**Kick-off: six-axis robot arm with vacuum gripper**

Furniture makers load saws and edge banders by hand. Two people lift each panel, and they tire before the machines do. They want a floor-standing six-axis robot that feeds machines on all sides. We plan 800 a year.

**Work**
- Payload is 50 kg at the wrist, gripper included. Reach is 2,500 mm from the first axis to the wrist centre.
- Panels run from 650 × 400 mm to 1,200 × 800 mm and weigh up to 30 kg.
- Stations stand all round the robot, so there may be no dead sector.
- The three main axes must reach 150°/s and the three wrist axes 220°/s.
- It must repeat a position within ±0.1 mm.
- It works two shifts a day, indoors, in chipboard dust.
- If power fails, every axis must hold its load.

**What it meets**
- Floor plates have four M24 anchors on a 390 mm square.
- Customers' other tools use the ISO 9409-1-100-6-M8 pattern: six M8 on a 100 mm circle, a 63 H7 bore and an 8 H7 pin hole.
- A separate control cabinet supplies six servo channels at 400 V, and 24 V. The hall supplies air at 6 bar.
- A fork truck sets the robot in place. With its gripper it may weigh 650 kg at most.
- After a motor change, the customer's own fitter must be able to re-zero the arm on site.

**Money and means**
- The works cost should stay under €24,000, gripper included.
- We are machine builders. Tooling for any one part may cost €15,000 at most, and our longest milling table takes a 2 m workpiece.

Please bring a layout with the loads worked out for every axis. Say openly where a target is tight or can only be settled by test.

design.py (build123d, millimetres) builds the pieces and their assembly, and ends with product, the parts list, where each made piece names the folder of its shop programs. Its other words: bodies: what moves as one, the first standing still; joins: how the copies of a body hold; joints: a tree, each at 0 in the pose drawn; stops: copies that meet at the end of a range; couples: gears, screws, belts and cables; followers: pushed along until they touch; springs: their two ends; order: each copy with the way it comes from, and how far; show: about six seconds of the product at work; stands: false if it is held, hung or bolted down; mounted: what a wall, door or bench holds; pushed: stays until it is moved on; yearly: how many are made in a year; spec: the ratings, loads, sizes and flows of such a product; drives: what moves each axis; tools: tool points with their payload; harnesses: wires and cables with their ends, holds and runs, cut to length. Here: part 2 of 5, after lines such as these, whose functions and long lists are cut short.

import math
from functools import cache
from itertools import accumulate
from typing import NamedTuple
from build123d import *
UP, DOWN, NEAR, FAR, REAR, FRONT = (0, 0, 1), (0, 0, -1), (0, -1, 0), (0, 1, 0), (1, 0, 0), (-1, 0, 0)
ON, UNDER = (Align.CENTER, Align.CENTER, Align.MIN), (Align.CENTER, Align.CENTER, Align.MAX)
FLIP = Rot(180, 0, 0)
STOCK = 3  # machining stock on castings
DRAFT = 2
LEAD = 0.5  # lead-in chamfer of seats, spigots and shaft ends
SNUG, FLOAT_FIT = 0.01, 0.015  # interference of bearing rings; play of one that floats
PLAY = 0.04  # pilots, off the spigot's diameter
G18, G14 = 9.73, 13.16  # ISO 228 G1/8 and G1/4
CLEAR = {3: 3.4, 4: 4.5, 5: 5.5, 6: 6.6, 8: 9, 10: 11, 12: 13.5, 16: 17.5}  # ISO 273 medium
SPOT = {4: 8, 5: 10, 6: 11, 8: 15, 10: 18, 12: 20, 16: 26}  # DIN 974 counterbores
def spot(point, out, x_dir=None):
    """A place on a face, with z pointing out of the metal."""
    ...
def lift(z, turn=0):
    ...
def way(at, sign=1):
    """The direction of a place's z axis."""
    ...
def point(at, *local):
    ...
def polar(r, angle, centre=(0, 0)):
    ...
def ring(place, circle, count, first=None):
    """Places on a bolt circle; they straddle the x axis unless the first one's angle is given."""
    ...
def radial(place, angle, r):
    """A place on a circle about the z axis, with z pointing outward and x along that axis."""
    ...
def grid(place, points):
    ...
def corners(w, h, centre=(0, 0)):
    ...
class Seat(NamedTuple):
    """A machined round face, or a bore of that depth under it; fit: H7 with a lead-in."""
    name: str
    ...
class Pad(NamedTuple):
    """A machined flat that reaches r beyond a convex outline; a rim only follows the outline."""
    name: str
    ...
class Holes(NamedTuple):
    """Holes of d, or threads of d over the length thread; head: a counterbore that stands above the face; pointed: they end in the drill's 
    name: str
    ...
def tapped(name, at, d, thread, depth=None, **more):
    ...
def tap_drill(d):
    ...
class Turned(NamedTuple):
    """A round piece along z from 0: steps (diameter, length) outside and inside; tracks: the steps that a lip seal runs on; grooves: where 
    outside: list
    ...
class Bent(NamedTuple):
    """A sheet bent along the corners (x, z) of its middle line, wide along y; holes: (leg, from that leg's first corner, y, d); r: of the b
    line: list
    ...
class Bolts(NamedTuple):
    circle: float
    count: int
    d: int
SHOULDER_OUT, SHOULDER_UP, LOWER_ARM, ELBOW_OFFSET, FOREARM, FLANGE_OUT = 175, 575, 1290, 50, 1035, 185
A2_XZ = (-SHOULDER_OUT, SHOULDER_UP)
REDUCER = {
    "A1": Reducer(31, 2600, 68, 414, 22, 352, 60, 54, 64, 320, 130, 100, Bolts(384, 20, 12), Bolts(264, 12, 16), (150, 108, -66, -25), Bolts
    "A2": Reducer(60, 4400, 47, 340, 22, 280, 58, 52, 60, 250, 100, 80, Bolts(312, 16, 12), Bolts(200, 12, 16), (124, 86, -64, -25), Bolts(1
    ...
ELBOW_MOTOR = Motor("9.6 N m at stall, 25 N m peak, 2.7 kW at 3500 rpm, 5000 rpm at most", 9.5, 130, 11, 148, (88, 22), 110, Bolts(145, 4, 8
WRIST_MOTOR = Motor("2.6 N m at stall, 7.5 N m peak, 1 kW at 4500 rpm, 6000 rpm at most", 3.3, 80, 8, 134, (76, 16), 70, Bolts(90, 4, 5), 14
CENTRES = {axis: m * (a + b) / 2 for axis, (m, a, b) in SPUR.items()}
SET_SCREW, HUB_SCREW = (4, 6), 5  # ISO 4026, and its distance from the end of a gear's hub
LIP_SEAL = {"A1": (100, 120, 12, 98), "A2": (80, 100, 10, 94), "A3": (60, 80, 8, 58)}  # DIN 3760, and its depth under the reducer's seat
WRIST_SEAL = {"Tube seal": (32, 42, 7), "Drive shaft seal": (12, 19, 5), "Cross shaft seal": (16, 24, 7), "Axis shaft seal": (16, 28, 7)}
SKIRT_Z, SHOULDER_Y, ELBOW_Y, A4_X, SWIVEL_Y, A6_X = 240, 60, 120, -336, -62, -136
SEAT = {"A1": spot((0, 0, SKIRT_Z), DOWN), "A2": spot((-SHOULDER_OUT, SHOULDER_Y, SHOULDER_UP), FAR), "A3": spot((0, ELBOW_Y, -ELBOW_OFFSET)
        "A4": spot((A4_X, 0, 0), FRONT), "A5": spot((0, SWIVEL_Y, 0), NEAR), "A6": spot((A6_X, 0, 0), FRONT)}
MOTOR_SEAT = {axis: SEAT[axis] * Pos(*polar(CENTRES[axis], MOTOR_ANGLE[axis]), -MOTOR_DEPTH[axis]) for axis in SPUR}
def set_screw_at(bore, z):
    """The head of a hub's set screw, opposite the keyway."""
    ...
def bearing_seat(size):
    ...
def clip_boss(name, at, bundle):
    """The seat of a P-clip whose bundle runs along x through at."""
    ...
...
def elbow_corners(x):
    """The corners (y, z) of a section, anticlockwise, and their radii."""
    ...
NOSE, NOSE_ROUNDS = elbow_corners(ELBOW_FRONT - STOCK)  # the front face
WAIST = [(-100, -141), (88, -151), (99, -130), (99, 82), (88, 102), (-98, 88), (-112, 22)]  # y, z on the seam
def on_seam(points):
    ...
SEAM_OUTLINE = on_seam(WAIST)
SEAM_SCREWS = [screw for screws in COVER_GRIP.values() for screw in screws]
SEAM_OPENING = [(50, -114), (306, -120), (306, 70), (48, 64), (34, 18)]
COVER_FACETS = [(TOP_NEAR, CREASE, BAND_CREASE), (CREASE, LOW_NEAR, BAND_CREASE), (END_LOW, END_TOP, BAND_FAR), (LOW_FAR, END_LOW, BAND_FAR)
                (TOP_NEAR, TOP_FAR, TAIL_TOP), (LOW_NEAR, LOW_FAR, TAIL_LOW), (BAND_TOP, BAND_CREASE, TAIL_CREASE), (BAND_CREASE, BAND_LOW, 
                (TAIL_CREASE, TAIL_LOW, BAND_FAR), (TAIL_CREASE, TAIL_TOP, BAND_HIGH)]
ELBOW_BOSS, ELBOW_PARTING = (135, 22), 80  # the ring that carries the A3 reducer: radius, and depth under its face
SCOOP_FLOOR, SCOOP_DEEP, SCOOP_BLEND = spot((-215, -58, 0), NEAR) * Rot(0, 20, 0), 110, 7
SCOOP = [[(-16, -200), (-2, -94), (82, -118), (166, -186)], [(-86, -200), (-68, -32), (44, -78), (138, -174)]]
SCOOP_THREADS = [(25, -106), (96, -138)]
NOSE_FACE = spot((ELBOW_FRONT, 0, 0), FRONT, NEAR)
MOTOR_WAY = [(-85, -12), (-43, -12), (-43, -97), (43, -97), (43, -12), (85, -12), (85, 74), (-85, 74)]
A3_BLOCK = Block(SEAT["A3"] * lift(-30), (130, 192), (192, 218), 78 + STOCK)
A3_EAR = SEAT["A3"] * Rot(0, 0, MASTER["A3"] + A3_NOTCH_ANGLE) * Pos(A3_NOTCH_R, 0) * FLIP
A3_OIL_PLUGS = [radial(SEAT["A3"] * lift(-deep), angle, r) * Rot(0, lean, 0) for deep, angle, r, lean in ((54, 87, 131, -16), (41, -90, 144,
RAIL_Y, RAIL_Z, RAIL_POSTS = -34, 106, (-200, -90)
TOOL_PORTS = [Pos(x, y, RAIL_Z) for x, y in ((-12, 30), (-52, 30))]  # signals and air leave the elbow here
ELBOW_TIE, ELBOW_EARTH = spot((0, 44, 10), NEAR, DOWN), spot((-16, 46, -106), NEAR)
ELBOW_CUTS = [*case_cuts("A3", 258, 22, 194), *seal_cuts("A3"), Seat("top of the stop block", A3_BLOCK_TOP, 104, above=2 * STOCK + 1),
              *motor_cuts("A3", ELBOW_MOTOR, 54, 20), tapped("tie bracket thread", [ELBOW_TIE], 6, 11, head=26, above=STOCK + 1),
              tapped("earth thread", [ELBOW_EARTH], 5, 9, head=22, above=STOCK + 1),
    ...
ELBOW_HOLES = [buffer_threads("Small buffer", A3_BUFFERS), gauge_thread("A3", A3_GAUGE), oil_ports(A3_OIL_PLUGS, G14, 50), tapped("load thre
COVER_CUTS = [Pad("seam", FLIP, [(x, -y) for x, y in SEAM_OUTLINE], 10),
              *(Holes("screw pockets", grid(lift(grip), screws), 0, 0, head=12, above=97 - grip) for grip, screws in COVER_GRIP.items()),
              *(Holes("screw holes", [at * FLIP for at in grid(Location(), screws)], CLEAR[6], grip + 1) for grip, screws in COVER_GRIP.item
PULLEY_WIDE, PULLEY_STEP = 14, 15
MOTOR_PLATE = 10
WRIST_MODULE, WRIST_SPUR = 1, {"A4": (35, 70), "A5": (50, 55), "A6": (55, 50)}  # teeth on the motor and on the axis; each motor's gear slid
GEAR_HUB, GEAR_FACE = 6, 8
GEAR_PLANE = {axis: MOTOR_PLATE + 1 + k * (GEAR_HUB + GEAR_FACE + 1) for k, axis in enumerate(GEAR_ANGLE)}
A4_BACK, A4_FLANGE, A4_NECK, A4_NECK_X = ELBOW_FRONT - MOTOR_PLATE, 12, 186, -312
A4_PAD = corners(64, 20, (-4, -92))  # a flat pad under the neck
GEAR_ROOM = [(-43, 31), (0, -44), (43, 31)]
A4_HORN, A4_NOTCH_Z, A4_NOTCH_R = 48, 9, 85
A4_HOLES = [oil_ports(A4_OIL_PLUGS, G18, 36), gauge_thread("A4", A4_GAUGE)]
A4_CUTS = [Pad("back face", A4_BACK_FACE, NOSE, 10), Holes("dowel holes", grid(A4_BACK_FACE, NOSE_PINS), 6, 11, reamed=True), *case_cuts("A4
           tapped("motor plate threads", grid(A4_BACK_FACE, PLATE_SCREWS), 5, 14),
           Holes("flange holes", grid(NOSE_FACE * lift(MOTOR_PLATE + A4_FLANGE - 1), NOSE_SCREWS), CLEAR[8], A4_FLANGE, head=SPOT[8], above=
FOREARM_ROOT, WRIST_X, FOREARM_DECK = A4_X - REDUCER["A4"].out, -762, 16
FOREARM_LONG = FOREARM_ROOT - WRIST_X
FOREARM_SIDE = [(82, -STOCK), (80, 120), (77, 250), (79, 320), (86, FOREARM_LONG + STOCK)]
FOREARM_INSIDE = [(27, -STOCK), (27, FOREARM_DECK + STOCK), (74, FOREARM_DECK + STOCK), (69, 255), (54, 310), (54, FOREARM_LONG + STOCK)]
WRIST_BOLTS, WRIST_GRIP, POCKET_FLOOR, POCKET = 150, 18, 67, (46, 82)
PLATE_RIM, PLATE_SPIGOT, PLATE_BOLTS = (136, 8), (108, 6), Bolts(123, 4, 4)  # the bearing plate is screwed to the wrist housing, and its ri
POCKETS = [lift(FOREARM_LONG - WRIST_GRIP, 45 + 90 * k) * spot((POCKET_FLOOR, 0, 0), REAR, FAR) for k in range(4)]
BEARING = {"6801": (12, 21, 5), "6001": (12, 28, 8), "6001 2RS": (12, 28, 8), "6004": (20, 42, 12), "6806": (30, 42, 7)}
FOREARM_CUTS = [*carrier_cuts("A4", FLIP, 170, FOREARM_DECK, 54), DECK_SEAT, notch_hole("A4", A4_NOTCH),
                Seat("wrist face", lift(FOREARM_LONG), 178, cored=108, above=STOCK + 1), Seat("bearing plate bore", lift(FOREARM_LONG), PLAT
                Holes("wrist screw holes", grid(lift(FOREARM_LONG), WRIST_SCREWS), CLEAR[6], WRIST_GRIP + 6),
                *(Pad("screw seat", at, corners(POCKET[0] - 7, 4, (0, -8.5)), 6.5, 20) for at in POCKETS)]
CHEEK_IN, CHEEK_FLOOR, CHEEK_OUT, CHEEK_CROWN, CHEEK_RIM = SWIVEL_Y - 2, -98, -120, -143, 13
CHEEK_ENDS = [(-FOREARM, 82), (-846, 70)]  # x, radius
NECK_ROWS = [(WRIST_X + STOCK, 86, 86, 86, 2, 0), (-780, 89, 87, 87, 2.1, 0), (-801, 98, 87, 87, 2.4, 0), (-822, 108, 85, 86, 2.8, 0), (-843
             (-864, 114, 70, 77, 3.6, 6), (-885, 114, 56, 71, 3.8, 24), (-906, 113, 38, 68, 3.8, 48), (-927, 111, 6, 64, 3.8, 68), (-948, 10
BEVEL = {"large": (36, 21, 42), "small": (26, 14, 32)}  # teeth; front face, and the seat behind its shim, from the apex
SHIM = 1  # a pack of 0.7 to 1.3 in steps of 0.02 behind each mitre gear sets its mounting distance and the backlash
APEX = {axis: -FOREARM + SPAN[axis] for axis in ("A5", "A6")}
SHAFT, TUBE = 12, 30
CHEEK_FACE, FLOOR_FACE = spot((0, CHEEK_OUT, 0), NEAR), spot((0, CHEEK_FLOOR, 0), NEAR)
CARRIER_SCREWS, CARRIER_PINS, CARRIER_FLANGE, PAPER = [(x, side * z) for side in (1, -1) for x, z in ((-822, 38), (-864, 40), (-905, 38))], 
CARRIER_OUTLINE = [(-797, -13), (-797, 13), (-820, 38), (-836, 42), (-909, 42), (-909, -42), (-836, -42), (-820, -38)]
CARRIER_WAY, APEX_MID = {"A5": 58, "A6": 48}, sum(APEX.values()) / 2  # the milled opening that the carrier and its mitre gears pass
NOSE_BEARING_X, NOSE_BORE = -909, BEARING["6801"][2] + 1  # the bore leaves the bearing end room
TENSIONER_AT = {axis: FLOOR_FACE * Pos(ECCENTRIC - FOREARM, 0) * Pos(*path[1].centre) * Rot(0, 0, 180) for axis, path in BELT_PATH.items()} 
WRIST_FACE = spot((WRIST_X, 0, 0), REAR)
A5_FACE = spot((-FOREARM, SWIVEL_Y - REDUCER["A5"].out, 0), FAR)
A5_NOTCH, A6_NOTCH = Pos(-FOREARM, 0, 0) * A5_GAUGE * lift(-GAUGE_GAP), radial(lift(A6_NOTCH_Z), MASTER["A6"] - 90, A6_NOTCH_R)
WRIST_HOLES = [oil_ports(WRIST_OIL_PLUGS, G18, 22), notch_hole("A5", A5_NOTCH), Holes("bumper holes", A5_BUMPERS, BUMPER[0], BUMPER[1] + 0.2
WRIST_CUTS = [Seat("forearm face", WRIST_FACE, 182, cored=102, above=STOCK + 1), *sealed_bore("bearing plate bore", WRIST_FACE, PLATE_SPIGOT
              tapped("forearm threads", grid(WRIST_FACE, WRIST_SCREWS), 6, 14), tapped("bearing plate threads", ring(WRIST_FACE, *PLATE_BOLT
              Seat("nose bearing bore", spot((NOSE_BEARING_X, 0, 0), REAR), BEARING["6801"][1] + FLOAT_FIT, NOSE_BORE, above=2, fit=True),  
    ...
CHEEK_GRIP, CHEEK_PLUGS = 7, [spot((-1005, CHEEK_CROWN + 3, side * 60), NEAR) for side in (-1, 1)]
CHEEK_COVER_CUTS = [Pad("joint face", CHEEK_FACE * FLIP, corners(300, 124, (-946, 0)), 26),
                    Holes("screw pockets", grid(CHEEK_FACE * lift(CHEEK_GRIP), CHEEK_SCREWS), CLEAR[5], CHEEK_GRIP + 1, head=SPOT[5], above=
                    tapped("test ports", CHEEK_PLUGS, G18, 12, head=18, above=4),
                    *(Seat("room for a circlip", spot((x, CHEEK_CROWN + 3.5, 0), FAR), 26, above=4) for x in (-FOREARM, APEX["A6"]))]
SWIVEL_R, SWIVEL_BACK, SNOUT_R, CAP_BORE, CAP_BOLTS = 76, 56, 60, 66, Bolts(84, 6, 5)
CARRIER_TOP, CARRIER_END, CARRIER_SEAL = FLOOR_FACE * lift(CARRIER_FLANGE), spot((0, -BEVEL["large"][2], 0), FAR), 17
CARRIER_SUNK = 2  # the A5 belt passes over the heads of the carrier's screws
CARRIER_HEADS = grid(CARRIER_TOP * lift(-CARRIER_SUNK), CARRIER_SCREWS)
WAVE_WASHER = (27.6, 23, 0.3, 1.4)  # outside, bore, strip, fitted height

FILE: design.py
CARRIER_CUTS = [Pad("outer face", CARRIER_TOP, CARRIER_OUTLINE, 12), Pad("inner face", CARRIER_END, corners(70, 10, (APEX_MID, 0)), 26),
                *(Seat("fixed bearing bore", CARRIER_END * Pos(x, 0), *bearing_seat("6001"), 24, fit=True) for x in APEX.values()),
                *(Seat("floating bearing bore", CARRIER_TOP * Pos(x, 0), BEARING["6001"][1] + FLOAT_FIT, BEARING["6001"][2] + WAVE_WASHER[3], 24, fit=True) for x in APEX.values()),
                *(Seat("seal bore", CARRIER_END * Pos(x, 0, -BEARING["6001"][2]), WRIST_SEAL["Cross shaft seal"][1], CARRIER_SEAL - BEARING["6001"][2], fit=True) for x in APEX.values()),
                Holes("shaft ways", [CARRIER_TOP * Pos(x, 0) for x in APEX.values()], 20, 68),
                Holes("screw holes", CARRIER_HEADS, CLEAR[6], CARRIER_FLANGE + STOCK + 1 - CARRIER_SUNK, head=SPOT[6], above=CARRIER_SUNK),
                Holes("dowel holes", grid(CARRIER_TOP, CARRIER_PINS), 6, CARRIER_FLANGE + STOCK + 1, reamed=True),
                Pad("flange seat", FLOOR_FACE * FLIP, [polar(40.6, 45 * k - 67.5, (APEX["A5" if k < 4 else "A6"], 0)) for k in range(8)], 16.5, rim=True)]

# ---- Shafts ----
JOURNAL, TUBE_JOURNAL, COLLAR = SHAFT + SNUG, TUBE + SNUG, 15  # k5 seats
TRACK, TUBE_TRACK, TRACK_LONG, NEEDLE_TRACK = 15.92, 31.9, 26, TUBE - 0.01  # induction hardened and ground: h11 under the lip seals, h6 under the needles
KEY_LONG, KEYSEAT = 12, {4: 2.5, 5: 3}  # DIN 6885 A: depth in the shaft
CIRCLIP, CIRCLIP_GROOVE, CIRCLIP_END = 1, (11.5, 1.1), 2.5  # DIN 471; the shaft stands so far out of its pulley
TUBE_START, TUBE_SHOULDER = ELBOW_FRONT - GEAR_PLANE["A5"], FOREARM_ROOT + 12
TUBE_BEARING_X = APEX["A5"] + BEVEL["large"][2] + BEARING["6806"][2]
TUBE_LONG = TUBE_START - APEX["A5"] - BEVEL["large"][1]
TUBE_MOUTH = [bearing_seat("6801"), (WRIST_SEAL["Drive shaft seal"][1], 7)]
TUBE_SEAL = sum(long for _, long in TUBE_MOUTH)
DRIVE_TUBE = Turned([(NEEDLE_TRACK, TUBE_START - TUBE_SHOULDER), (TUBE_TRACK, TRACK_LONG), (35, TUBE_SHOULDER - TUBE_BEARING_X - 2 * TRACK_LONG), (TUBE_TRACK, TRACK_LONG), (TUBE_JOURNAL, 28)],
                    [*TUBE_MOUTH, (16, TUBE_LONG - 2 * TUBE_SEAL), *TUBE_MOUTH[::-1]], tracks=(1,))
SHAFT_START = ELBOW_FRONT - GEAR_PLANE["A6"]
DRIVE_SHAFT = Turned([(SHAFT, SHAFT_START - NOSE_BEARING_X + BEARING["6801"][2])])
CROSS_WAIST = [(TRACK, 12), (18, 31), (16, 4)]
A5_CROSS_SHAFT = Turned([(JOURNAL, 29), *CROSS_WAIST, (JOURNAL, 24 + CIRCLIP_END)], tracks=(1,), grooves=(100,))
A6_CROSS_SHAFT = Turned([(JOURNAL, 36), *CROSS_WAIST, (JOURNAL, 39 + CIRCLIP_END)], tracks=(1,), grooves=(122,))
AXIS_SHAFT = Turned([(JOURNAL, CIRCLIP_END + 23), (TRACK, TRACK_LONG), (18, 123 - TRACK_LONG), (16, 4), (JOURNAL, 26)], tracks=(1,), grooves=(CIRCLIP_END - CIRCLIP_GROOVE[1],))
A6_INPUT_SHAFT = Turned([(JOURNAL, 18), (16, 4), (20 + SNUG, 12), (25, 50), (SHAFT - SNUG, 26)])  # its keyed end slides into the reducer, whose bearings must take no pressing force, and a set screw locks it there
KEYS = {"Drive tube": (5, (8, TUBE_LONG - 12)), "Drive shaft": (4, (7, SHAFT_START - APEX["A6"] - 23)), "A5 cross shaft": (4, (10, 93)),
        "A6 cross shaft": (4, (9, 115)), "Axis shaft": (4, (CIRCLIP_END + 7, CIRCLIP_END + 159)), "A6 input shaft": (4, (9, 100))}  # width, middles along the shaft
SPACER = {"Shaft spacer": APEX["A5"] + BEVEL["large"][1] - APEX["A6"] - BEVEL["small"][2], "Bevel spacer": 10, "A5 pulley spacer": 2, "A6 pulley spacer": 17}
SHIMS = {"Gear shim": (16, SHAFT + 0.1), "Tube shim": (34, TUBE + 0.1)}  # outside, bore
PULLEYS = {"Reducer pulley": (40, 45, 6, False), "Shaft pulley": (30, SHAFT, 4, False), "Cross shaft pulley": (30, SHAFT, 4, True)}  # teeth, bore, key, flanged; the hollow shafts take narrow keys
WHEELS = {"A4": ("A4 input gear", 45, 6), "A5": ("Tube gear", TUBE, 5), "A6": ("Shaft gear", SHAFT, 4)}
SPUR_GEARS = {**{f"{axis} motor gear": (teeth, WRIST_MOTOR.shaft, WRIST_MOTOR.key[0]) for axis, (teeth, _) in WRIST_SPUR.items()},
              **{name: (WRIST_SPUR[axis][1], bore, key) for axis, (name, bore, key) in WHEELS.items()}}  # teeth, bore, key
MITRE_GEARS = {"Tube mitre gear": ("large", TUBE, 5), "Large mitre gear": ("large", SHAFT, 4), "Small mitre gear": ("small", SHAFT, 4)}
SET_SCREW_AT = {"Elbow pinion": set_screw_at(ELBOW_MOTOR.shaft, HUB_SCREW), **{name: set_screw_at(pulley[1], PULLEY_WIDE / 2) for name, pulley in PULLEYS.items()},
                **{name: set_screw_at(bore, GEAR_HUB / 2 + 0.5) for name, (_, bore, _) in SPUR_GEARS.items()},
                **{name: set_screw_at(bore, BEVEL[size][2] - SHIM - HUB_SCREW) for name, (size, bore, _) in MITRE_GEARS.items()},
                "A6 reducer input": set_screw_at(SHAFT - SNUG, REDUCER["A6"].shaft[2] + HUB_SCREW)}
# The drive tube's bearing locates both long shafts. Its outer ring stands proud of the bearing plate, and the retainer clamps it against the shoulder
RETAINER, RETAINER_BOLTS, RING_PROUD = (66, 38, 1), Bolts(54, 4, 4), 0.1  # outside, bore, sheet
TUBE_SEAT = BEARING["6806"][2] - RING_PROUD
BEARING_PLATE = Turned([(PLATE_RIM[0] - PLAY, PLATE_RIM[1]), (PLATE_SPIGOT[0] - PLAY, PLATE_SPIGOT[1]), (RETAINER[0], WRIST_X - TUBE_BEARING_X + TUBE_SEAT - PLATE_SPIGOT[1])],
                       [(WRIST_SEAL["Tube seal"][1], PLATE_RIM[1]), (RETAINER[1], WRIST_X - TUBE_BEARING_X), (BEARING["6806"][1] - SNUG, TUBE_SEAT)])
BEARING_PLATE_CUTS = [Holes("screw holes", ring(lift(4.4) * FLIP, *PLATE_BOLTS[:2], 0), CLEAR[4], 5, head=SPOT[4], above=4.5)]
BEARING_PLATE_HOLES = [Holes("oil holes", [radial(lift(PLATE_RIM[1] + PLATE_SPIGOT[1] + 4), 45 + 90 * k, BEARING_PLATE.outside[-1][0] / 2) for k in range(4)], 5, 16),  # they feed and drain the lip seal in any pose
                       tapped("retainer threads", ring(lift(BEARING_PLATE.length), *RETAINER_BOLTS[:2], 0), RETAINER_BOLTS.d, 10)]
WRIST_CAP = Turned([(40, 8), (CAP_BORE - PLAY, 16), (98, 8)], [bearing_seat("6001"), (22, 2)])
CAP_TOP, HOSE_TURN, HOLDER_SCREWS = lift(WRIST_CAP.length), 128, [(0, -24), (0, 24)]
CAP_CUTS = [Holes("screw holes", ring(CAP_TOP * lift(-4), *CAP_BOLTS[:2]), CLEAR[5], 5, head=SPOT[5], above=4.5), tapped("holder threads", grid(CAP_TOP * Rot(0, 0, HOSE_TURN), HOLDER_SCREWS), 5, 10)]
TOOL_FLANGE = Turned([(118, FLANGE_OUT + A6_X - REDUCER["A6"].out)], [(REDUCER["A6"].pilot, 10), (63, 15)])  # ISO 9409-1-100-6-M8
TOOL_BOLTS, TOOL_PIN = Bolts(100, 6, 8), (50, 0)
FLANGE_CUTS = [Holes("carrier holes", ring(lift(10), *REDUCER["A6"].carrier_bolts[:2]), CLEAR[8], 11),
               tapped("tool threads", ring(lift(TOOL_FLANGE.length), *TOOL_BOLTS[:2]), 8, 14), Holes("pin hole", grid(lift(TOOL_FLANGE.length), [TOOL_PIN]), 8, 10, reamed=True)]
FLANGE_HOLES = [notch_hole("A6", A6_NOTCH)]

# ---- Connector box, column plate and resolver converter ----
HALF = SHEET / 2
BOX_SIDE, BOX_HIGH = BOX_WIDE / 2 - HALF, BOX_TOP - BOX_LOW - SHEET
PANEL, PANEL_THICK, PANEL_RIM = (116, 198), 6, 16
PANEL_Y, PANEL_WINDOW = {"Connector plate": -59, "Tool line plate": 59}, [size - 2 * PANEL_RIM for size in PANEL]
PANEL_SCREWS = [(side * (PANEL[0] - PANEL_RIM) / 2, row * (PANEL[1] / 2 - 11)) for side in (-1, 1) for row in (-1, 0, 1)]
PANEL_AT = {name: spot((BOX_FRONT + GASKET, y, BOX_MID), REAR, FAR) for name, y in PANEL_Y.items()}
ROOF_SCREWS, ROOF_STUD, NECK_WAY = [(13, -81), (50, -58)], (45, 95), (PORT[0], PORT[1] - 8)
BOX_WALL = Bent([(BOX_DEEP - SHEET, -BOX_SIDE), (HALF, -BOX_SIDE), (HALF, BOX_SIDE), (BOX_DEEP - SHEET, BOX_SIDE)], BOX_HIGH - SHEET,
                [(1, BOX_SIDE - y, PORT_Z - BOX_MID + z, CLEAR[d]) for d, holes in ((6, NECK_SCREWS), (5, NECK_STUDS)) for y, z in holes],
                [(1, BOX_SIDE, PORT_Z - BOX_MID, *NECK_WAY)], BEND_R)  # it fills the cover and is welded to it all round
BOX_COVER = Bent([(0, -BOX_HIGH / 2), (BOX_DEEP - HALF, -BOX_HIGH / 2), (BOX_DEEP - HALF, BOX_HIGH / 2), (0, BOX_HIGH / 2)], BOX_WIDE + 6,
                 [(1, BOX_HIGH / 2 + z, middle + y, CLINCH[5][0]) for middle in PANEL_Y.values() for y, z in PANEL_SCREWS]
                 + [(2, BOX_DEEP - HALF - x, y, CLINCH[5][0]) for x, y in (*ROOF_SCREWS, ROOF_STUD)], [(1, BOX_HIGH / 2, y, *PANEL_WINDOW[::-1]) for y in PANEL_Y.values()])
X30_AT, X30_CUTOUT, X30_SCREWS = (20, -36), (35, 86), (32, 103)  # Han 16 B bulkhead housing
PANEL_PORTS = {"data": ("Connector plate", (-28, 28)), "signals": ("Tool line plate", (20, 10)), "air": ("Tool line plate", (20, -36))}
BULKHEAD_POLES = {"Signal bulkhead": 5, "Data bulkhead": 8}  # the lead that brings the tool's 24 V fits no data port
PANEL_EARTH = Pos(-32, 54) * FLIP
PANEL_CUTS = {name: [tapped("ports", [Pos(*at, PANEL_THICK) for plate, at in PANEL_PORTS.values() if plate == name], 20, PANEL_THICK + 3)] for name in PANEL_Y}
PANEL_CUTS["Connector plate"] += [tapped("earth thread", [PANEL_EARTH], 5, PANEL_THICK + 2), tapped("socket threads", grid(lift(PANEL_THICK), corners(*X30_SCREWS, X30_AT)), 4, PANEL_THICK + 2)]
RDC_AT, RDC, RDC_DEEP, RDC_WALL, RDC_LID = (-9, 441), (122, 112), 47, 3, 2
RDC_SCREWS, BOARD, BOARD_NOTCH, BOARD_SCREWS, BOARD_THICK, STANDOFF = corners(108, 98), (114, 104), 11, corners(80, 92), 1.6, 8
RDC_FOOT, RDC_POST, RDC_CHANNEL, PLATE_EARTH = Pos(*RDC_AT, PANEL_THICK), 12, 6, Pos(-86, 394) * FLIP
RDC_SOCKET, RDC_SOCKET_IN, RDC_SOCKET_OUT, RDC_SOCKET_HIGH = 11, 7, 8, 31  # sealed M8 panel sockets, whose leads plug into headers on the board
BOARD_TOP_PLUGS, BOARD_SIDE_PLUGS = {"J1": 28, "J2": 6}, {f"J{k}": 17 * (5 - k) for k in range(3, 8)}
RDC_PORTS = {ref: lift(RDC_SOCKET_HIGH) * at for ref, at in ({ref: spot((x, RDC[1] / 2, 0), FAR) for ref, x in BOARD_TOP_PLUGS.items()}
                                                             | {ref: spot((-RDC[0] / 2, y, 0), FRONT) for ref, y in BOARD_SIDE_PLUGS.items()}).items()}
SOCKET_POLES = {"Converter socket": 8, "Data socket": 6}  # the lead that brings 24 V fits no resolver's socket or header
BOARD_SOCKET = {ref: ("Data socket", 1) if ref == "J7" else ("Converter socket", k) for k, ref in enumerate(RDC_PORTS, 1)}  # kind, copy
RDC_CUTS = [tapped("socket threads", list(RDC_PORTS.values()), RDC_SOCKET, RDC_WALL + 2, RDC_WALL + 2)]
DATA_NETS = ["+24V", "GND", "RX+", "RX-", "TX+", "TX-"]
RESOLVER_NETS = {k: [f"EXC{k}", "GND", f"SIN{k}+", f"SIN{k}-", f"COS{k}+", f"COS{k}-", f"TEMP{k}", "GND"] for k in range(1, 7)}
ENTRY_AT, ENTRY, ENTRY_SCREWS = (-54, 518), (90, 38, 12), [(-39, 0), (39, 0)]  # a split cable entry; the M23 plugs pass the window behind it
CABLE_WINDOW = corners(64, 30, ENTRY_AT)
ENTRY_HOLES = {"M1": (24, 0, 14), "M2": (8, 0, 14), "J3": (-26, 9, 7.6), "J4": (-16, 9, 7.6), "J5": (-6, 9, 7.6), "J6": (-26, -1, 7.6), "J7": (-16, -1, 7.8),
               "column earth": (-18, -10, 4.2), "link earth": (-27, -10, 4.2)}  # x, y, bore
PLATE_CUTS = [tapped("box threads", grid(RDC_FOOT, RDC_SCREWS), 5, PANEL_THICK + 2), tapped("standoff threads", grid(RDC_FOOT, BOARD_SCREWS), 3, PANEL_THICK + 2),
              tapped("entry threads", grid(Pos(*ENTRY_AT, PANEL_THICK), ENTRY_SCREWS), 4, PANEL_THICK + 2), tapped("earth thread", [PLATE_EARTH], 5, PANEL_THICK + 2)]
TIE_REACH, TIE_CLIP = ELBOW_TIE.position.Z + ELBOW_OFFSET - BRANCH / 2 - CLIP_BAND - HALF, 100
TIE_BRACKET = Bent([(-10, HALF), (TIE_REACH, HALF), (TIE_REACH, TIE_CLIP + 12)], 68, [(0, 10, 0, CLEAR[6]), (1, TIE_CLIP - HALF, BRANCH / 2 + CLIP_TAB, CLINCH[6][0])])

# ---- Hose package ----
HOSE, HOSE_HIGH, HOSE_RAIL, HOSE_HOLDERS = 28, 24, (-428, 72), (-342, -410)
RAIL_MID, BLOCK_X, BLOCK_CLAMP = sum(HOSE_RAIL) / 2, -170, (26, 60, 34)
HOSE_BRACKET = Bent([(-32, 20), (-32, HALF), (44, HALF), (44, 20)], HOSE_RAIL[1] - HOSE_RAIL[0], [(1, 32, RAIL_MID - x, CLEAR[6]) for x in RAIL_POSTS] + [(1, 16, RAIL_MID - x, 6) for x in (-376, -270, -145, 56)]
                    + [(1, 38 + v, RAIL_MID - x, CLINCH[5][0]) for x in (*HOSE_HOLDERS, BLOCK_X) for _, v in HOLDER_SCREWS])

# ---- Gripper ----
ADAPTER = Turned([(63 - PLAY, 6), (118, 14)], [(40, 20)])
ADAPTER_CUTS = [Holes("screw holes", ring(lift(6) * FLIP, *TOOL_BOLTS[:2]), CLEAR[8], 15), Holes("pin hole", grid(lift(6) * FLIP, [TOOL_PIN]), 8, 15, reamed=True)]
GRIP_TOP, GRIP_PLATE, GRIP_BAR, GRIP_STRAP, STRAP_Y = -14, (110, 380, 15), (110, 30, 25), (170, 60, 8), 170
RAIL, RAIL_LONG, RAIL_ROUND, RAIL_X, END_SCREWS = 40, 880, 8, 76, corners(27, 27)
RAIL_ROOM, RAIL_ROOF = (13, 19.5), 7  # the closed chamber that carries the vacuum, and the wall over it
SLOT = [(4.1, 1), (4.1, -3.5), (8, -3.5), (8, -7.5), (5, -10.5)]  # half of an 8 mm T-slot: from its middle, from the face
SLOT_NUT, SLOT_NUT_LONG = [(3.9, -0.5), (3.9, -3.5), (7, -3.5), (7, -7.5), (5, -9.5)], 20
BAR_SCREWS, STRAP_SCREWS = [(-34, 0), (34, 0)], corners(2 * RAIL_X, 36)
STEMS = {-1: (-412, -255, -126, 126, 255, 412), 1: (-412, -195, 195, 412)}  # along the left and the right rail
RAIL_PORTS = {-1: (-372, -292, -166, 166, 292, 372), 1: (-332, -226, 226, 332)}  # where each stem's tube enters the left rail
STEM_X, STEM_SCREWS, STROKE, STEM_TOP, STEM_GUIDE, SPRING_LONG, STEM_LONG, CUP, CUP_HIGH = 122, 32, 25, -21, 52, 87, 157, 70, 27
STEM_BACK, STEM_NUT = 20, 12
CLAMP_WIDE, CLAMP_BACK, CLAMP_REACH, CLAMP_JAWS = 48, 9, 10.5, (5, 15)  # the block that grips the rail; its jaws over and under the rail
EJECTOR_AT, EJECTOR, EJECTOR_FOOT_HIGH, EJECTOR_SCREWS = (-64, -114), (72, 40, 104), 12, [(20, -28), (20, 28)]
EJECTOR_PORTS = {"air": spot((48, 0, 90), REAR), "signals": spot((42, 0, 64), REAR), "vacuum": spot((-22, 30, 90), FAR)}
MODULE_PORTS = {"in": spot((78, 0, 30), REAR), "out": Pos(36, 0, 49)}
MODULE_AT, MODULE_SCREWS, FILTER_SCREWS, FILTER_PORT = (50, -114), [(-56, -26), (-16, 26)], 60, 10
# Air and signals cross A6 in a flat rotary feed-through round the adapter. Its rotor is screwed to the centre plate, and a fork on its stator straddles the gauge's horn
UNION, UNION_FLOOR, UNION_WALL, UNION_GAP, UNION_FORK = (119, 160, 19), 9, 3, 0.5, 21  # bore, outside, height
UNION_TRACK = sum(UNION[:2]) / 4
UNION_SCREWS = [polar(UNION_TRACK, angle) for angle in (60, 120, 240, 300)]
UNION_IN = {line: Pos(*polar(UNION_TRACK, angle), UNION[2] + 10) for line, angle in (("signals", 62), ("air", 46))}
UNION_OUT = {line: spot((UNION[1] / 2 + 14, y, UNION[2] / 2), REAR) for line, y in (("signals", -11), ("air", 11))}
CENTRE_CUTS = [Holes("feed-through holes", grid(lift(GRIP_PLATE[2]), UNION_SCREWS), CLEAR[4], GRIP_PLATE[2] + 1),
               tapped("bar threads", [Pos(x, side * STRAP_Y, GRIP_PLATE[2]) for side in (-1, 1) for x, _ in BAR_SCREWS], 8, GRIP_PLATE[2] + 3),
               tapped("unit threads", [*grid(Pos(*EJECTOR_AT, GRIP_PLATE[2]), EJECTOR_SCREWS), *grid(Pos(*MODULE_AT, GRIP_PLATE[2]), MODULE_SCREWS)], 5, 9),
               Holes("flange holes", ring(lift(GRIP_PLATE[2]), *TOOL_BOLTS[:2]), CLEAR[8], GRIP_PLATE[2] + 1)]
BAR_CUTS = [Holes("screw holes", grid(lift(GRIP_BAR[2]), BAR_SCREWS), CLEAR[8], GRIP_BAR[2] + 1)]
RAIL_CUTS = {side: [tapped("cap threads", [at for end in (NEAR, FAR) for at in grid(spot((0, end[1] * RAIL_LONG / 2, 0), end), END_SCREWS)], 4, 10)] for side in STEMS}
RAIL_CUTS[-1] += [tapped("tube ports", [Pos(0, y, RAIL / 2) for side in RAIL_PORTS for y in RAIL_PORTS[side]], G18, RAIL_ROOF + 4),
                  Holes("filter port", [spot((-RAIL / 2, 0, 0), FRONT)], FILTER_PORT, RAIL / 2 - 4)]
WORKPIECE, WORKPIECE_Y = (480, 570, 19), -180


# ---- Sketches and features that many pieces share ----
def rounded(points, r, at=Location()):
    """A convex outline grown by r."""
    with BuildSketch(Plane(at)) as sketch:
        turning = sum(a[0] * b[1] - b[0] * a[1] for a, b in zip(points, points[1:] + points[:1]))
        Polygon(*(points if turning > 0 else points[::-1]), align=None)
        offset(amount=r)
    return sketch.sketch


def outline(points, at=Location(), r=0, where=None):
    """A polygon, with all its corners, or those listed, rounded by r; or each by its own."""
    with BuildSketch(Plane(at)) as sketch:
        turning = sum(a[0] * b[1] - b[0] * a[1] for a, b in zip(points, points[1:] + points[:1]))
        Polygon(*(points if turning > 0 else points[::-1]), align=None)
        if isinstance(r, list):
            for corner, radius in zip(points, r):
                fillet(sketch.vertices().sort_by_distance(corner)[0], radius)
        elif r:
            fillet([v for v in sketch.vertices() if where is None or any(math.dist((v.X, v.Y), points[k]) < 1e-4 for k in where)], r)
    return sketch.sketch


def pear(at, r0, apart, r1):
    """Two circles along x, joined by their tangents."""
    angle = math.degrees(math.acos((r0 - r1) / apart))
    with BuildSketch(Plane(at)) as sketch:
        with BuildLine():
            first = ThreePointArc(*(polar(r0, a) for a in (angle, 180, -angle)))
            second = ThreePointArc(*(polar(r1, a, (apart, 0)) for a in (-angle, 0, angle)))
            Line(first @ 1, second @ 0)
            Line(second @ 1, first @ 0)
        make_face()
    return sketch.sketch


def both_halves(points):
    return [*points, *((-x, y) for x, y in points[::-1])]


def shrunk(points, by):
    """An anticlockwise polygon with each side moved inward."""
    out = []
    for a, b, c in zip(points[-1:] + points, points, points[1:] + points[:1]):
        m, n = (Vector(p[1] - q[1], q[0] - p[0]).normalized() for p, q in ((a, b), (b, c)))
        out.append(tuple(Vector(b) + (m + n) * (by / (1 + m.dot(n))))[:2])
    return out


def spin(points, at=Location(), r=0, where=None, mode=Mode.ADD):
    """Revolves the half section (radius, z) about the z axis of at."""
    revolve(outline(points, at * Plane.XZ.location, r, where), Axis(at.position, at.z_axis.direction), mode=mode)


def post(places, d, low, high, mode=Mode.ADD):
    """Cylinders from low to high along the z axis of each place."""
    with Locations(*(at * lift(low) for at in (places if isinstance(places, list) else [places]))):
        Cylinder(d / 2, high - low, align=ON, mode=mode)


def hexagon(across, low, high, at=Location(), mode=Mode.ADD):
    with BuildSketch(Plane(at * lift(low))) as sketch:
        RegularPolygon(across / 2, 6, major_radius=False)
    extrude(sketch.sketch, high - low, mode=mode)


def sector(block, mode=Mode.ADD):
    inner, outer = block.radii
    with BuildSketch(Plane(block.at)) as sketch:
        Circle(outer)
        Circle(inner, mode=Mode.SUBTRACT)
        Polygon((0, 0), *(polar(2 * outer, angle) for angle in block.angles), align=None, mode=Mode.INTERSECT)
    extrude(sketch.sketch, block.high, taper=DRAFT, mode=mode)


def rib(points, half):
    """It lies on a parting at z = 0, and has draft both ways."""
    extrude(outline(points, r=3), half, both=True, taper=DRAFT)


def blend(part, r):
    """Fillets the edges at which the last feature met the part."""
    fillet(part.edges(Select.NEW), r)


def section(x, y0, y1, z0, z1, n, mid):
    """A link's outline across x, widest at mid; n, above and below mid: 2 an ellipse, 6 nearly square."""
    y, half, edges = (y0 + y1) / 2, (y1 - y0) / 2, []
    for high, power in zip((z1 - mid, z0 - mid), n):
        lean = math.tan(math.radians(DRAFT)) * abs(high) * (power > 2)
        turns = [k * math.pi / 400 for k in range(401)]
        rise = [abs(math.sin(t)) ** (2 / power) if 0 < k < 400 else 0 for k, t in enumerate(turns)]
        fine = [Vector(x, y + (half - lean * r) * math.copysign(abs(math.cos(t)) ** (2 / power), math.cos(t)), mid + high * r) for t, r in zip(turns, rise)]
        run = [0, *accumulate((b - a).length for a, b in zip(fine, fine[1:]))]
        marks = [(sum(r <= s for r in run) - 1, s) for s in (run[-1] * k / 12 for k in range(1, 12))]
        points = [fine[0], *(fine[i] + (fine[i + 1] - fine[i]) * ((s - run[i]) / (run[i + 1] - run[i])) for i, s in marks), fine[-1]]
        ways = [Vector(0, 0, sign * high).normalized() * (run[-1] / 12) for sign in (1, -1)]
        edges.append(Edge.make_spline(points, ways, parameters=list(range(13)), scale=False))
    return Wire(edges)


def faceted(facets, inside, inset=0):
    """The body round the point inside that the facets, each through three corners, bound."""
    with BuildPart() as body:
        with Locations(inside):
            Box(700, 500, 500)
        for a, b, c in ([Vector(p) for p in facet] for facet in facets):
            normal = (b - a).cross(c - a).normalized()
            normal *= math.copysign(1, normal.dot(Vector(inside) - a))
            split(bisect_by=Plane(a + normal * inset, z_dir=normal))
    return body.part


def machine(cuts):
    """Cuts faces, bores and holes into the part that is being built."""
    sides = {}
    for cut in cuts:
        with BuildPart() as tool:
            if isinstance(cut, Seat):
                r, top = cut.d / 2, cut.above or 0.5
                inner = max(cut.cored / 2 - 1, 0) if not cut.depth else 0
                mouth = [(r, -LEAD), (r + LEAD + top, top)] if cut.fit and not cut.above else [(r, top)]
                spin([(inner, -cut.depth), (r, -cut.depth), *mouth, (inner, top)])
            elif isinstance(cut, Pad):
                flat = rounded(cut.outline, cut.r)
                extrude(flat - rounded(cut.outline, -cut.r) if cut.rim else flat, cut.above, dir=UP)
            else:
                steps = [(tap_drill(cut.d), -cut.depth, -cut.thread), (cut.d, -cut.thread, 0)] if cut.thread else [(cut.d, -cut.depth, 0)] if cut.d else []
                steps += [(cut.head, 0, cut.above)] if cut.head else []
                spin([(0, -cut.depth - 0.3 * steps[0][0] * cut.pointed), *((d / 2, z) for d, low, high in steps for z in (low, high)), (0, steps[-1][2])])
        for at in cut.at if isinstance(cut, Holes) else [cut.at]:
            sides.setdefault(way(at), []).append(at * tool.solid())
    for tools in sides.values():
        add(tools, mode=Mode.SUBTRACT)


def casting(outer, room, cuts):
    with BuildPart() as part:
        add(outer)
        add(room, mode=Mode.SUBTRACT)
        machine(cuts)
    return part.part


def clip_post(at, bundle, long, mode=Mode.SUBTRACT):
    """Leaves the boss of a P-clip standing in a room."""
    post(clip_boss("", at, bundle).at, CLIP_BOSS, -long, STOCK, mode)


# ---- Castings: the outer body with its stock, the room that the core leaves, and the machining ----
@cache
def base_outer():
    with BuildPart() as base:
        with BuildSketch(Plane.XZ):
            with BuildLine():
                Spline(*BASE_SIDE)
                Polyline(BASE_SIDE[-1], (0, BASE_SIDE[-1][1]), (0, BASE_SIDE[0][1]), BASE_SIDE[0])
            make_face()
        revolve(axis=Axis.Z)
        extrude(outline(corners(NECK_X - 94, NECK_WIDE + 10, (NECK_X / 2 + 53, 0)), lift(-STOCK), 12), NECK_HIGH + STOCK, taper=1.5)
        extrude(outline(corners(FOOT, FOOT), lift(-STOCK), FOOT_CORNER), FOOT_HIGH + STOCK, taper=DRAFT)
        # pedestal of the stop dog, between the two horns that back its buffers
        (x, _, pivot), low, high = point(PEDESTAL.inverse() * DOG_PIVOT), -STOCK, BASE_TOP + STOCK
        extrude(outline(corners(80, 140, (x - 40, 0)), PEDESTAL * lift(low)), pivot + 30 - low, taper=1.5)
        for side in (-1, 1):
            for z, draft in ((low, 0), (high, 4)):
                inner = HORN_FACE / math.cos(math.radians(DOG_TILT)) + (z - pivot) * math.tan(math.radians(DOG_TILT))
                with BuildSketch(Plane(PEDESTAL * lift(z))):
                    with Locations(((sum(HORN_X) - draft) / 2, side * (inner + HORN_Y - draft) / 2)):
                        RectangleRounded(HORN_X[1] - HORN_X[0] - draft, HORN_Y - draft - inner, 3)
            loft()
    return base.part


@cache
def base_room():
    with BuildPart() as room:
        deck = BASE_INSIDE[-1][1]
        spin([(0, -STOCK), *BASE_INSIDE, (62, deck), (62, BASE_TOP + STOCK), (0, BASE_TOP + STOCK)], Rot(0, 0, 180), 6, (2, 3, 4))
        extrude(outline(corners(*PORT), NECK_FACE * lift(8) * FLIP, 20), 120, taper=1)
        clip_post(BASE_CLIP, TRUNK, 62)
        post(DOG_PIVOT, 46, -44, 0, Mode.SUBTRACT)
    return room.part


def make_base():
    return casting(base_outer(), base_room(), BASE_CUTS + BASE_HOLES)


def shoulder_outline(y, r, foot):
    """The column seen along A2: a round head on two slopes that run down to the skirt."""
    front, rear = (polar(r, angle, A2_XZ) for angle in SHOULDER_FLANKS)
    feet = [(x + (z - foot) * math.tan(math.radians(angle)), foot) for (x, z), angle in zip((front, rear), SHOULDER_FLANKS)]
    with BuildSketch(Plane(spot((0, y, 0), NEAR))) as sketch:
        with BuildLine():
            ThreePointArc(rear, polar(r, 120, A2_XZ), front)
            Polyline(front, *feet, rear)
        make_face()
    return sketch.sketch


def skirt_rib():
    with BuildPart() as body:
        extrude(outline(SKIRT_RIB, spot((0, SKIRT_RIB_Y[0], 0), NEAR), 16), SKIRT_RIB_Y[0] - SKIRT_RIB_Y[1], taper=DRAFT)
        fillet(body.edges().group_by(Axis.Y)[0], 10)
    return body.part

@cache
def column_outer():
    middle, motor = spot((0, 0, 0), NEAR), MOTOR_SEAT["A2"].position
    table, top = Pos(CENTRES["A1"], 0), MOTOR_SEAT["A1"].position.Z + STOCK
    with BuildPart() as column:
        loft([shoulder_outline(y, r, COLUMN_FOOT) for y, r, _ in SHOULDER_ROWS], ruled=True)
        for y, _, r in SHOULDER_ROWS:
            if r:
                fillet([edge for edge in column.edges() if abs(edge.center().Y - y) < 0.01 and edge.center().Z > COLUMN_FOOT + 1], r)
        spin(SKIRT, Rot(0, 0, 90), SKIRT_ROUND, (3,))
        blend(column, 12)
        # cable tower, with the face of the column plate
        loft([rounded(TOWER_OUTLINE, r, middle * lift(out)) for r, out in ((3, -44), (18, 0), (14, STOCK - PLATE_Y))], ruled=True)
        blend(column, 5)
        # boss and pocket of the A2 motor
        boss = outline(corners(A2_BOSS, A2_BOSS, (motor.X, motor.Z)), middle, 28)
        extrude(boss, -motor.Y + STOCK, taper=DRAFT)
        extrude(outline(corners(A2_BOSS, A2_BOSS, (motor.X, -motor.Z)), spot((0, 0, 0), FAR), 28), 20, taper=20)
        loft([outline(corners(size, size, (motor.X, motor.Z)), middle * lift(-motor.Y + STOCK + out), 14) for size, out in ((160, 0), (174, 90))], mode=Mode.SUBTRACT)
        # boss and table of the A1 motor
        spin([(0, A1_BOSS_LOW - 5), (A1_BOSS / 2, A1_BOSS_LOW), (A1_BOSS / 2, A1_TABLE_LOW), (0, A1_TABLE_LOW)], table * Rot(0, 0, 180), 12, (1,))
        loft([outline(corners(size, size), table * lift(z), 14) for size, z in ((60, A1_TABLE_LOW - 8), (A1_TABLE, A1_TABLE_LOW), (A1_TABLE, top), (60, top + 2))], ruled=True)
        for side in (NEAR, FAR):
            extrude(outline([(x, -side[1] * z) for x, z in corners(74, 54, (141, 359))], spot((0, 0, 0), side), 10), A1_TABLE / 2 - 3, taper=DRAFT)
        # pads for the fork slots and the earth studs, and the boss of the A1 oil plug on its rib
        for out in (NEAR, FAR):
            for side in (1, -1):
                extrude(outline([(side * x, -out[1] * z) for x, z in FORK_PAD], spot((0, 0, 0), out) * lift(160), 4), STOCK - FORK_PAD_Y - 160, taper=1.5)
        extrude(outline(EARTH_PAD, middle * lift(136), 4), 12, taper=DRAFT)
        add(skirt_rib())
        spin([(0, -60), (24, -60), (19, STOCK), (0, STOCK)], A1_OIL_PLUG)
        # stop lug and gauge ear of A1; stop blocks and gauge horn of A2
        for back, high in ((LUG_ROOT, LUG_HIGH), (LUG_BACK, -LUG_HANG)):
            extrude(outline([back, LUG_TIP, *((x, -y) for x, y in (LUG_TIP, back))], SKIRT_LUG, 2), high)
        x, y, z = point(A1_GAUGE, 0, 0, GAUGE_TIP + CARTRIDGE[GAUGE["A1"]] / 2 - 0.5)
        extrude(outline(corners(30, 14.5), spot((x, y - 76, z), FAR), 4), 88, taper=1.2)
        for block in (*A2_BLOCKS, A2_HORN):
            sector(block)
    return column.part


@cache
def column_room():
    middle, motor = spot((0, 0, 0), NEAR), MOTOR_SEAT["A2"].position
    with BuildPart() as room:
        # the dry room of the cable set
        loft([shoulder_outline(y, r, ROOF_TOP) for y, r in SHOULDER_ROOM], ruled=True)
        extrude(rounded(PLATE_OUTLINE, 6, middle * lift(30)), -PLATE_Y - 48)
        extrude(rounded(WINDOW_OUTLINE, 14, PLATE_FACE * lift(STOCK)), -30)
        post(SEAT["A2"], 298, -LIP_SEAL["A2"][3] - 14, 0, Mode.SUBTRACT)
        post(SEAT["A2"], 342, -34, 0, Mode.SUBTRACT)
        extrude(outline(corners(A2_BOSS + 18, A2_BOSS + 18, (motor.X, motor.Z)), middle * lift(-20), 28), 200, mode=Mode.SUBTRACT)
        post(OIL_PLUGS, 36, -105, 20, Mode.SUBTRACT)
        for block in A2_BLOCKS:
            sector(block._replace(at=SEAT["A2"] * lift(-22), radii=(160, 226), high=22), Mode.SUBTRACT)
        post(EARTH_STUDS, 16, -18, 0, Mode.SUBTRACT)
        post(INNER_STUD, 18, -40, STOCK, Mode.SUBTRACT)
        clip_post(COLUMN_CLIP, TRUNK, 40)
        clip_post(SHOULDER_CLIP, BRANCH, 50)
        # the oil rooms of A1 and A2
        for axis, wide, roof in (("A1", 182, 24), ("A2", 137, 16)):
            r, (shaft, _, _, deep) = REDUCER[axis], LIP_SEAL[axis]
            step = [(r.body / 2 - STOCK, -r.depth + 4), (wide, -r.depth + 4)] if wide > r.body / 2 else []
            spin([(0, STOCK), (r.body / 2 - STOCK, STOCK), *step, (wide, -deep), (shaft / 2 - 2, -deep), (shaft / 2 - 2, -deep - roof), (0, -deep - roof)], SEAT[axis], 5, (2 + len(step),))
            post(MOTOR_SEAT[axis], PINION_ROOM, -STOCK - 3 * (axis == "A1"), 98)
        extrude(outline(corners(A2_BOSS - 30, A2_BOSS - 30, (motor.X, motor.Z)), middle * lift(-4), A2_POCKET_ROUNDS), -motor.Y - 28)
    return room.part


def make_column():
    return casting(column_outer(), column_room(), COLUMN_CUTS + COLUMN_HOLES)


def link_beam(wall=0):
    return Solid.make_loft([section(x, wall - half, half - wall, inner + wall, back - wall, LINK_FULL, LINK_PARTING) for x, half, inner, back in LINK_ROWS])


@cache
def lower_arm_outer():
    with BuildPart() as arm:
        add(link_beam())
        for hub, turn in zip(HUB.values(), (180, 0)):
            low, high = hub.face - STOCK, LINK_BACK + STOCK
            with BuildSketch(Plane(Pos(hub.x, 0) * Rot(0, 0, turn) * Plane.XZ.location)) as half:
                with BuildLine():
                    ThreePointArc((hub.r - (LINK_PARTING - low) ** 2 / 1800, low), (hub.r, LINK_PARTING), (hub.r - (high - LINK_PARTING) ** 2 / 1800, high))
                    Polyline((hub.r - (high - LINK_PARTING) ** 2 / 1800, high), (0, high), (0, low), (hub.r - (LINK_PARTING - low) ** 2 / 1800, low))
                make_face()
            revolve(axis=Axis((hub.x, 0, 0), UP))
            blend(arm, 8)
        # stop lugs
        for hub in HUB.values():
            start, end, half, crown = hub.lug
            out = math.copysign(1, end - start)
            lug = [(start - 4 * out, -half + 6), (start, 0), (start - 4 * out, half - 6), (end, half + 4), (end - 12 * out, 0), (end, -half - 4)]
            extrude(outline(lug, spot((0, 0, hub.face + 16), DOWN), 8), hub.face + 16 - crown, taper=DRAFT)
            fillet([edge for edge in arm.edges() if abs(edge.center().Z - crown) < 0.01 and abs(edge.center().X - (start + end) / 2) < 35], 4)
    return arm.part


@cache
def lower_arm_room():
    with BuildPart() as room:
        add(link_beam(LINK_WALL))
        for axis, hub in HUB.items():
            floor, r, core = hub.face + hub.wall + STOCK, hub.r - LINK_WALL - 3, REDUCER[axis].pilot / 2 - STOCK
            post(Pos(hub.x, 0), 2 * r - 10, hub.face, LINK_BACK, Mode.SUBTRACT)
            spin([(0, hub.face - STOCK), (core, hub.face - STOCK), (core, floor), (r, floor), (r, LINK_BACK - 16), (hub.opening / 2, LINK_BACK - 16),
                  (hub.opening / 2, LINK_BACK + STOCK), (0, LINK_BACK + STOCK)], Pos(hub.x, 0) * Rot(0, 0, 90), 4, (3, 4))
            clip_post(LINK_CLIP[axis], BRANCH, 55)
        post(LINK_EARTH, 16, -20, STOCK, Mode.SUBTRACT)
    return room.part


def make_lower_arm():
    return casting(lower_arm_outer(), lower_arm_room(), LINK_CUTS + LINK_HOLES)


def scoop(grow=0):
    """The long hollow under the elbow's near side."""
    with BuildPart() as body:
        for out, (foot, front, crown, tip), r in zip((-grow, SCOOP_DEEP), SCOOP, (12, 24)):
            with BuildSketch(Plane(SCOOP_FLOOR * lift(out))) as sketch:
                with BuildLine():
                    roof = ThreePointArc(Vector(front) + (-grow, grow), Vector(crown) + polar(grow, 60), Vector(tip) + polar(grow, 35))
                    Polyline(roof @ 1, ((roof @ 1).X, foot[1]), Vector(foot) - (grow, 0), roof @ 0)
                make_face()
                fillet(sketch.vertices().sort_by(Axis.Y)[-1], r + grow)
        loft()
        fillet(body.faces().sort_by(SCOOP_FLOOR.z_axis)[0].edges(), SCOOP_BLEND / 2 + grow)
    return body.part


def elbow_shell(wall, seam):
    """The body from the front face to the cover's seam, or the room inside its wall."""
    with BuildPart() as body:
        sections = [(x, *elbow_corners(x)) for x in ELBOW_ROWS]
        loft([outline(shrunk(points, wall), spot((x, 0, 0), REAR, FAR), [max(r - wall, 4) for r in radii]) for x, points, radii in sections])
        split(bisect_by=Plane(SEAM * lift(seam)), keep=Keep.BOTTOM)
    return body.part


@cache
def elbow_outer():
    run = STOCK / math.sin(math.radians(SEAM_ANGLE))
    with BuildPart() as housing:
        add(elbow_shell(0, -1))
        add(scoop(), mode=Mode.SUBTRACT)
        blend(housing, SCOOP_BLEND)
        # the shoulder under the cover's seam, and the ring of the reducer
        loft([outline(on_seam(shrunk(WAIST, inset)), Pos(x, 0) * SEAM, ELBOW_EDGE / 2) for x, inset in ((run, 0), *SEAM_SHOULDER)], ruled=True)
        r, deep = ELBOW_BOSS
        spin([(0, -deep), (r, -deep), (r - 1, STOCK), (0, STOCK)], SEAT["A3"])
        sector(A3_BLOCK)
        extrude(outline([(-40, -42), (12, -12), (12, 12), (-40, 42)], A3_EAR * lift(-STOCK), 10), 17)
        for at, r in (*((Pos(x, RAIL_Y, RAIL_Z), 12) for x in RAIL_POSTS), *((at, 15) for at in TOOL_PORTS)):
            spin([(0, -22), (r + 3, -22), (r, STOCK), (0, STOCK)], at)
        extrude(outline(corners(ELBOW_MOTOR.square, ELBOW_MOTOR.square), MOTOR_SEAT["A3"] * lift(-STOCK), 14), 45)
    return housing.part


@cache
def elbow_room():
    with BuildPart() as room:
        add(elbow_shell(ELBOW_WALL, -SEAM_RIM))
        split(bisect_by=Plane(NOSE_FACE * lift(-ELBOW_FLANGE)), keep=Keep.BOTTOM)
        extrude(rounded(SEAM_OPENING, 8, SEAM * lift(STOCK)), -SEAM_RIM - STOCK - 1)
        add(scoop(ELBOW_WALL), mode=Mode.SUBTRACT)
        extrude(outline(MOTOR_WAY, NOSE_FACE * lift(STOCK), 8), -STOCK - 40)
        post(SEAT["A3"], 210, -LIP_SEAL["A3"][3] - 11, 0, Mode.SUBTRACT)
        post(SEAT["A3"], 2 * ELBOW_BOSS[0] + 10, -32, 0, Mode.SUBTRACT)
        extrude(outline(corners(ELBOW_MOTOR.square, ELBOW_MOTOR.square), MOTOR_SEAT["A3"] * lift(-STOCK), 14), 70, mode=Mode.SUBTRACT)
        sector(A3_BLOCK._replace(radii=(120, A3_BLOCK.radii[1])), Mode.SUBTRACT)
        post(A3_OIL_PLUGS, 26, -45, 0, Mode.SUBTRACT)
        post(grid(SCOOP_FLOOR, SCOOP_THREADS), 14, -16, 0, Mode.SUBTRACT)
        post(ELBOW_TIE, CLIP_BOSS, -12, STOCK, Mode.SUBTRACT)
        post(ELBOW_EARTH, 18, -12, STOCK, Mode.SUBTRACT)
        # the oil room of A3
        r, (shaft, _, _, deep) = REDUCER["A3"], LIP_SEAL["A3"]
        spin([(0, STOCK), (r.body / 2 - STOCK, STOCK), (r.body / 2 - STOCK, -deep), (shaft / 2 - 2, -deep), (shaft / 2 - 2, -deep - 14), (0, -deep - 14)], SEAT["A3"], 4, (2,))
        post(MOTOR_SEAT["A3"], 54, -STOCK, 42)
    return room.part


def make_elbow_housing():
    return casting(elbow_outer(), elbow_room(), ELBOW_CUTS + ELBOW_HOLES)


def cover_body(inset):
    """The elbow cover is drawn on its seam."""
    with BuildPart() as body:
        add(faceted([[(SEAM.inverse() * Pos(*p)).position for p in facet] for facet in COVER_FACETS], (170, -20, 40), inset))
        split(bisect_by=Plane.XY.offset(-STOCK))
        fillet([edge for edge in body.edges() if edge.center().Z > 0.1 - STOCK], 4)
    return body.part


@cache
def elbow_cover_room():
    rim = outline(SEAM_OUTLINE).wire()
    with BuildPart() as room:
        add(cover_body(COVER_WALL))
        for screw in SEAM_SCREWS:  # each boss is webbed to the nearest wall
            out = rim.closest_points(Vector(screw))[0] - Vector(screw)
            with BuildSketch(Plane(origin=(*screw, -STOCK), x_dir=out)):
                SlotCenterPoint((30, 0), (0, 0), COVER_BOSS)
            extrude(amount=110, taper=-1, mode=Mode.SUBTRACT)
    return room.part


def make_elbow_cover():
    return casting(cover_body(0), elbow_cover_room(), COVER_CUTS)


@cache
def a4_housing_outer():
    back = NOSE_FACE * lift(MOTOR_PLATE)
    with BuildPart() as housing:
        extrude(outline([(-y, z) for y, z in NOSE], back * lift(-STOCK), NOSE_ROUNDS), A4_BACK - A4_X + 2 * STOCK, taper=1)
        spin([(0, -STOCK), (A4_NECK / 2 + 1, -STOCK), (A4_NECK / 2 - 1, A4_BACK - A4_X + STOCK), (0, A4_BACK - A4_X + STOCK)], back)
        with BuildSketch(Plane(back * Plane.XZ.location)):
            with BuildLine():
                flare = Spline((150, A4_FLANGE), (112, A4_FLANGE + 4), (97, 34), (A4_NECK / 2 - 1, A4_BACK - A4_NECK_X), tangents=((-1, 0), (-0.05, 1)))
                Polyline(flare @ 1, (A4_NECK / 2 - 2, A4_BACK - A4_X + STOCK), (0, A4_BACK - A4_X + STOCK), (0, -STOCK), (150, -STOCK), flare @ 0)
            make_face()
        revolve(axis=Axis.X, mode=Mode.INTERSECT)
        extrude(outline(A4_PAD, back * lift(A4_FLANGE - 4), 4), A4_BACK - A4_NECK_X - A4_FLANGE + 4, taper=1.2)
        # the gauge's horn reaches over the reducer's flange
        root = SEAT["A4"] * lift(-76, A4_HORN)
        extrude(outline(corners(22, 20, (97, 0)), root, 3), 72, taper=1.2)
        extrude(outline(corners(19, 26, (105.5, 0)), root, 4), 76 + REDUCER["A4"].out + A4_NOTCH_Z + 10, taper=1.2)
    return housing.part


@cache
def a4_housing_room():
    with BuildPart() as room:
        extrude(rounded(GEAR_ROOM, 33, NOSE_FACE * lift(MOTOR_PLATE - STOCK)), STOCK + 3 * (GEAR_HUB + GEAR_FACE + 2))
        post(SEAT["A4"], REDUCER["A4"].body - 2 * STOCK, A4_X - A4_BACK - STOCK, STOCK)
    return room.part


def make_a4_housing():
    return casting(a4_housing_outer(), a4_housing_room(), A4_CUTS + A4_HOLES)


@cache
def forearm_outer():
    with BuildPart() as forearm:
        with BuildSketch(Plane.XZ):
            with BuildLine():
                Spline(*FOREARM_SIDE)
                Polyline(FOREARM_SIDE[-1], (0, FOREARM_SIDE[-1][1]), (0, FOREARM_SIDE[0][1]), FOREARM_SIDE[0])
            make_face()
        revolve(axis=Axis.Z)
        wide, long = POCKET
        for at in POCKETS:
            for rise, grow in ((1, -6), (21, 16)):
                with BuildSketch(Plane(at * lift(rise))) as pocket:
                    with Locations((0, -4 + rise / 8)):
                        Rectangle(wide + 2 * grow, long - 12 + 1.5 * grow, align=(Align.CENTER, Align.MAX))
                    fillet(pocket.vertices().group_by(Axis.Y)[0], wide / 2 + grow - 2)
            loft(mode=Mode.SUBTRACT)
    return forearm.part


@cache
def forearm_room():
    with BuildPart() as room:
        spin([(0, -STOCK), *FOREARM_INSIDE, (0, FOREARM_LONG + STOCK)], r=8, where=(3, 4, 5))
    return room.part


def make_forearm():
    return casting(forearm_outer(), forearm_room(), FOREARM_CUTS)


def cheek_outline(y, inset=0):
    (x0, r0), (x1, r1) = CHEEK_ENDS
    return pear(spot((x0, y, 0), NEAR), r0 - inset, x1 - x0, r1 - inset)


@cache
def wrist_outer():
    with BuildPart() as housing:
        extrude(cheek_outline(CHEEK_IN + 1), CHEEK_IN - CHEEK_OUT + STOCK + 1)
        extrude(outline([(CHEEK_IN, 0), (CHEEK_IN - 3, 90), (0, 90), (0, -90), (CHEEK_IN - 3, -90)], spot((-1130, 0, 0), REAR, FAR)), 360, mode=Mode.SUBTRACT)
        add(Solid.make_loft([Plane.XZ * section(x, -half, half, -far, near, (full, 2), mid) for x, near, far, half, full, mid in NECK_ROWS]))
        x, y, _ = point(A5_NOTCH, 0, 0, -3)
        rib([(x - 9, CHEEK_IN - 6), (x + 20, CHEEK_IN - 6), (x + 20, y), (x - 9, y)], 10)
    return housing.part


@cache
def wrist_room():
    with BuildPart() as room:
        extrude(cheek_outline(CHEEK_FLOOR - STOCK, CHEEK_RIM), CHEEK_FLOOR - CHEEK_OUT)
        deep = WRIST_X - NOSE_BEARING_X
        spin([(0, STOCK), (51, STOCK), (51, -20), (70, -30), (66, -84), (42, -122), (24, -deep + 1), (0, -deep + 1)], WRIST_FACE, 8, (3, 4, 5))
        for axis, d in CARRIER_WAY.items():
            post(FLOOR_FACE * Pos(APEX[axis], 0), d - 2 * STOCK, CHEEK_FLOOR + 12, STOCK + 1)
        extrude(outline(corners(APEX["A5"] - APEX["A6"], 40, (APEX_MID, 0)), FLOOR_FACE * lift(STOCK + 1)), CHEEK_FLOOR + 12)
        loft([outline(corners(long, high, (-814 - long / 2, 0)), FLOOR_FACE * lift(-deep), 22) for long, high, deep in ((118, 100, 18), (86, 88, 80))])
        post(TENSIONER_AT["A5"], 18, -23, 0, Mode.SUBTRACT)
        post(A5_FACE, 54, -20, STOCK + 1)
        post(A5_FACE, 144, STOCK, REDUCER["A5"].out - 1)
    return room.part


def make_wrist_housing():
    return casting(wrist_outer(), wrist_room(), WRIST_CUTS + WRIST_HOLES)


@cache
def cheek_cover_outer():
    with BuildPart() as cover:
        loft([cheek_outline(CHEEK_OUT + STOCK), cheek_outline(CHEEK_OUT - 10, 0.6), cheek_outline(CHEEK_CROWN, 12)], ruled=True)
        fillet(cover.edges().group_by(Axis.Y)[0], 5)
    return cover.part


@cache
def cheek_cover_room():
    with BuildPart() as room:
        loft([cheek_outline(CHEEK_OUT + STOCK, CHEEK_RIM), cheek_outline(CHEEK_CROWN + COVER_WALL, CHEEK_RIM + 4)])
        fillet(room.edges().group_by(Axis.Y)[0], 3)
        for at in CHEEK_PLUGS:
            spin([(0, -10), (11, -10), (13, 2), (0, 2)], at, mode=Mode.SUBTRACT)
    return room.part


def make_cheek_cover():
    return casting(cheek_cover_outer(), cheek_cover_room(), CHEEK_COVER_CUTS)
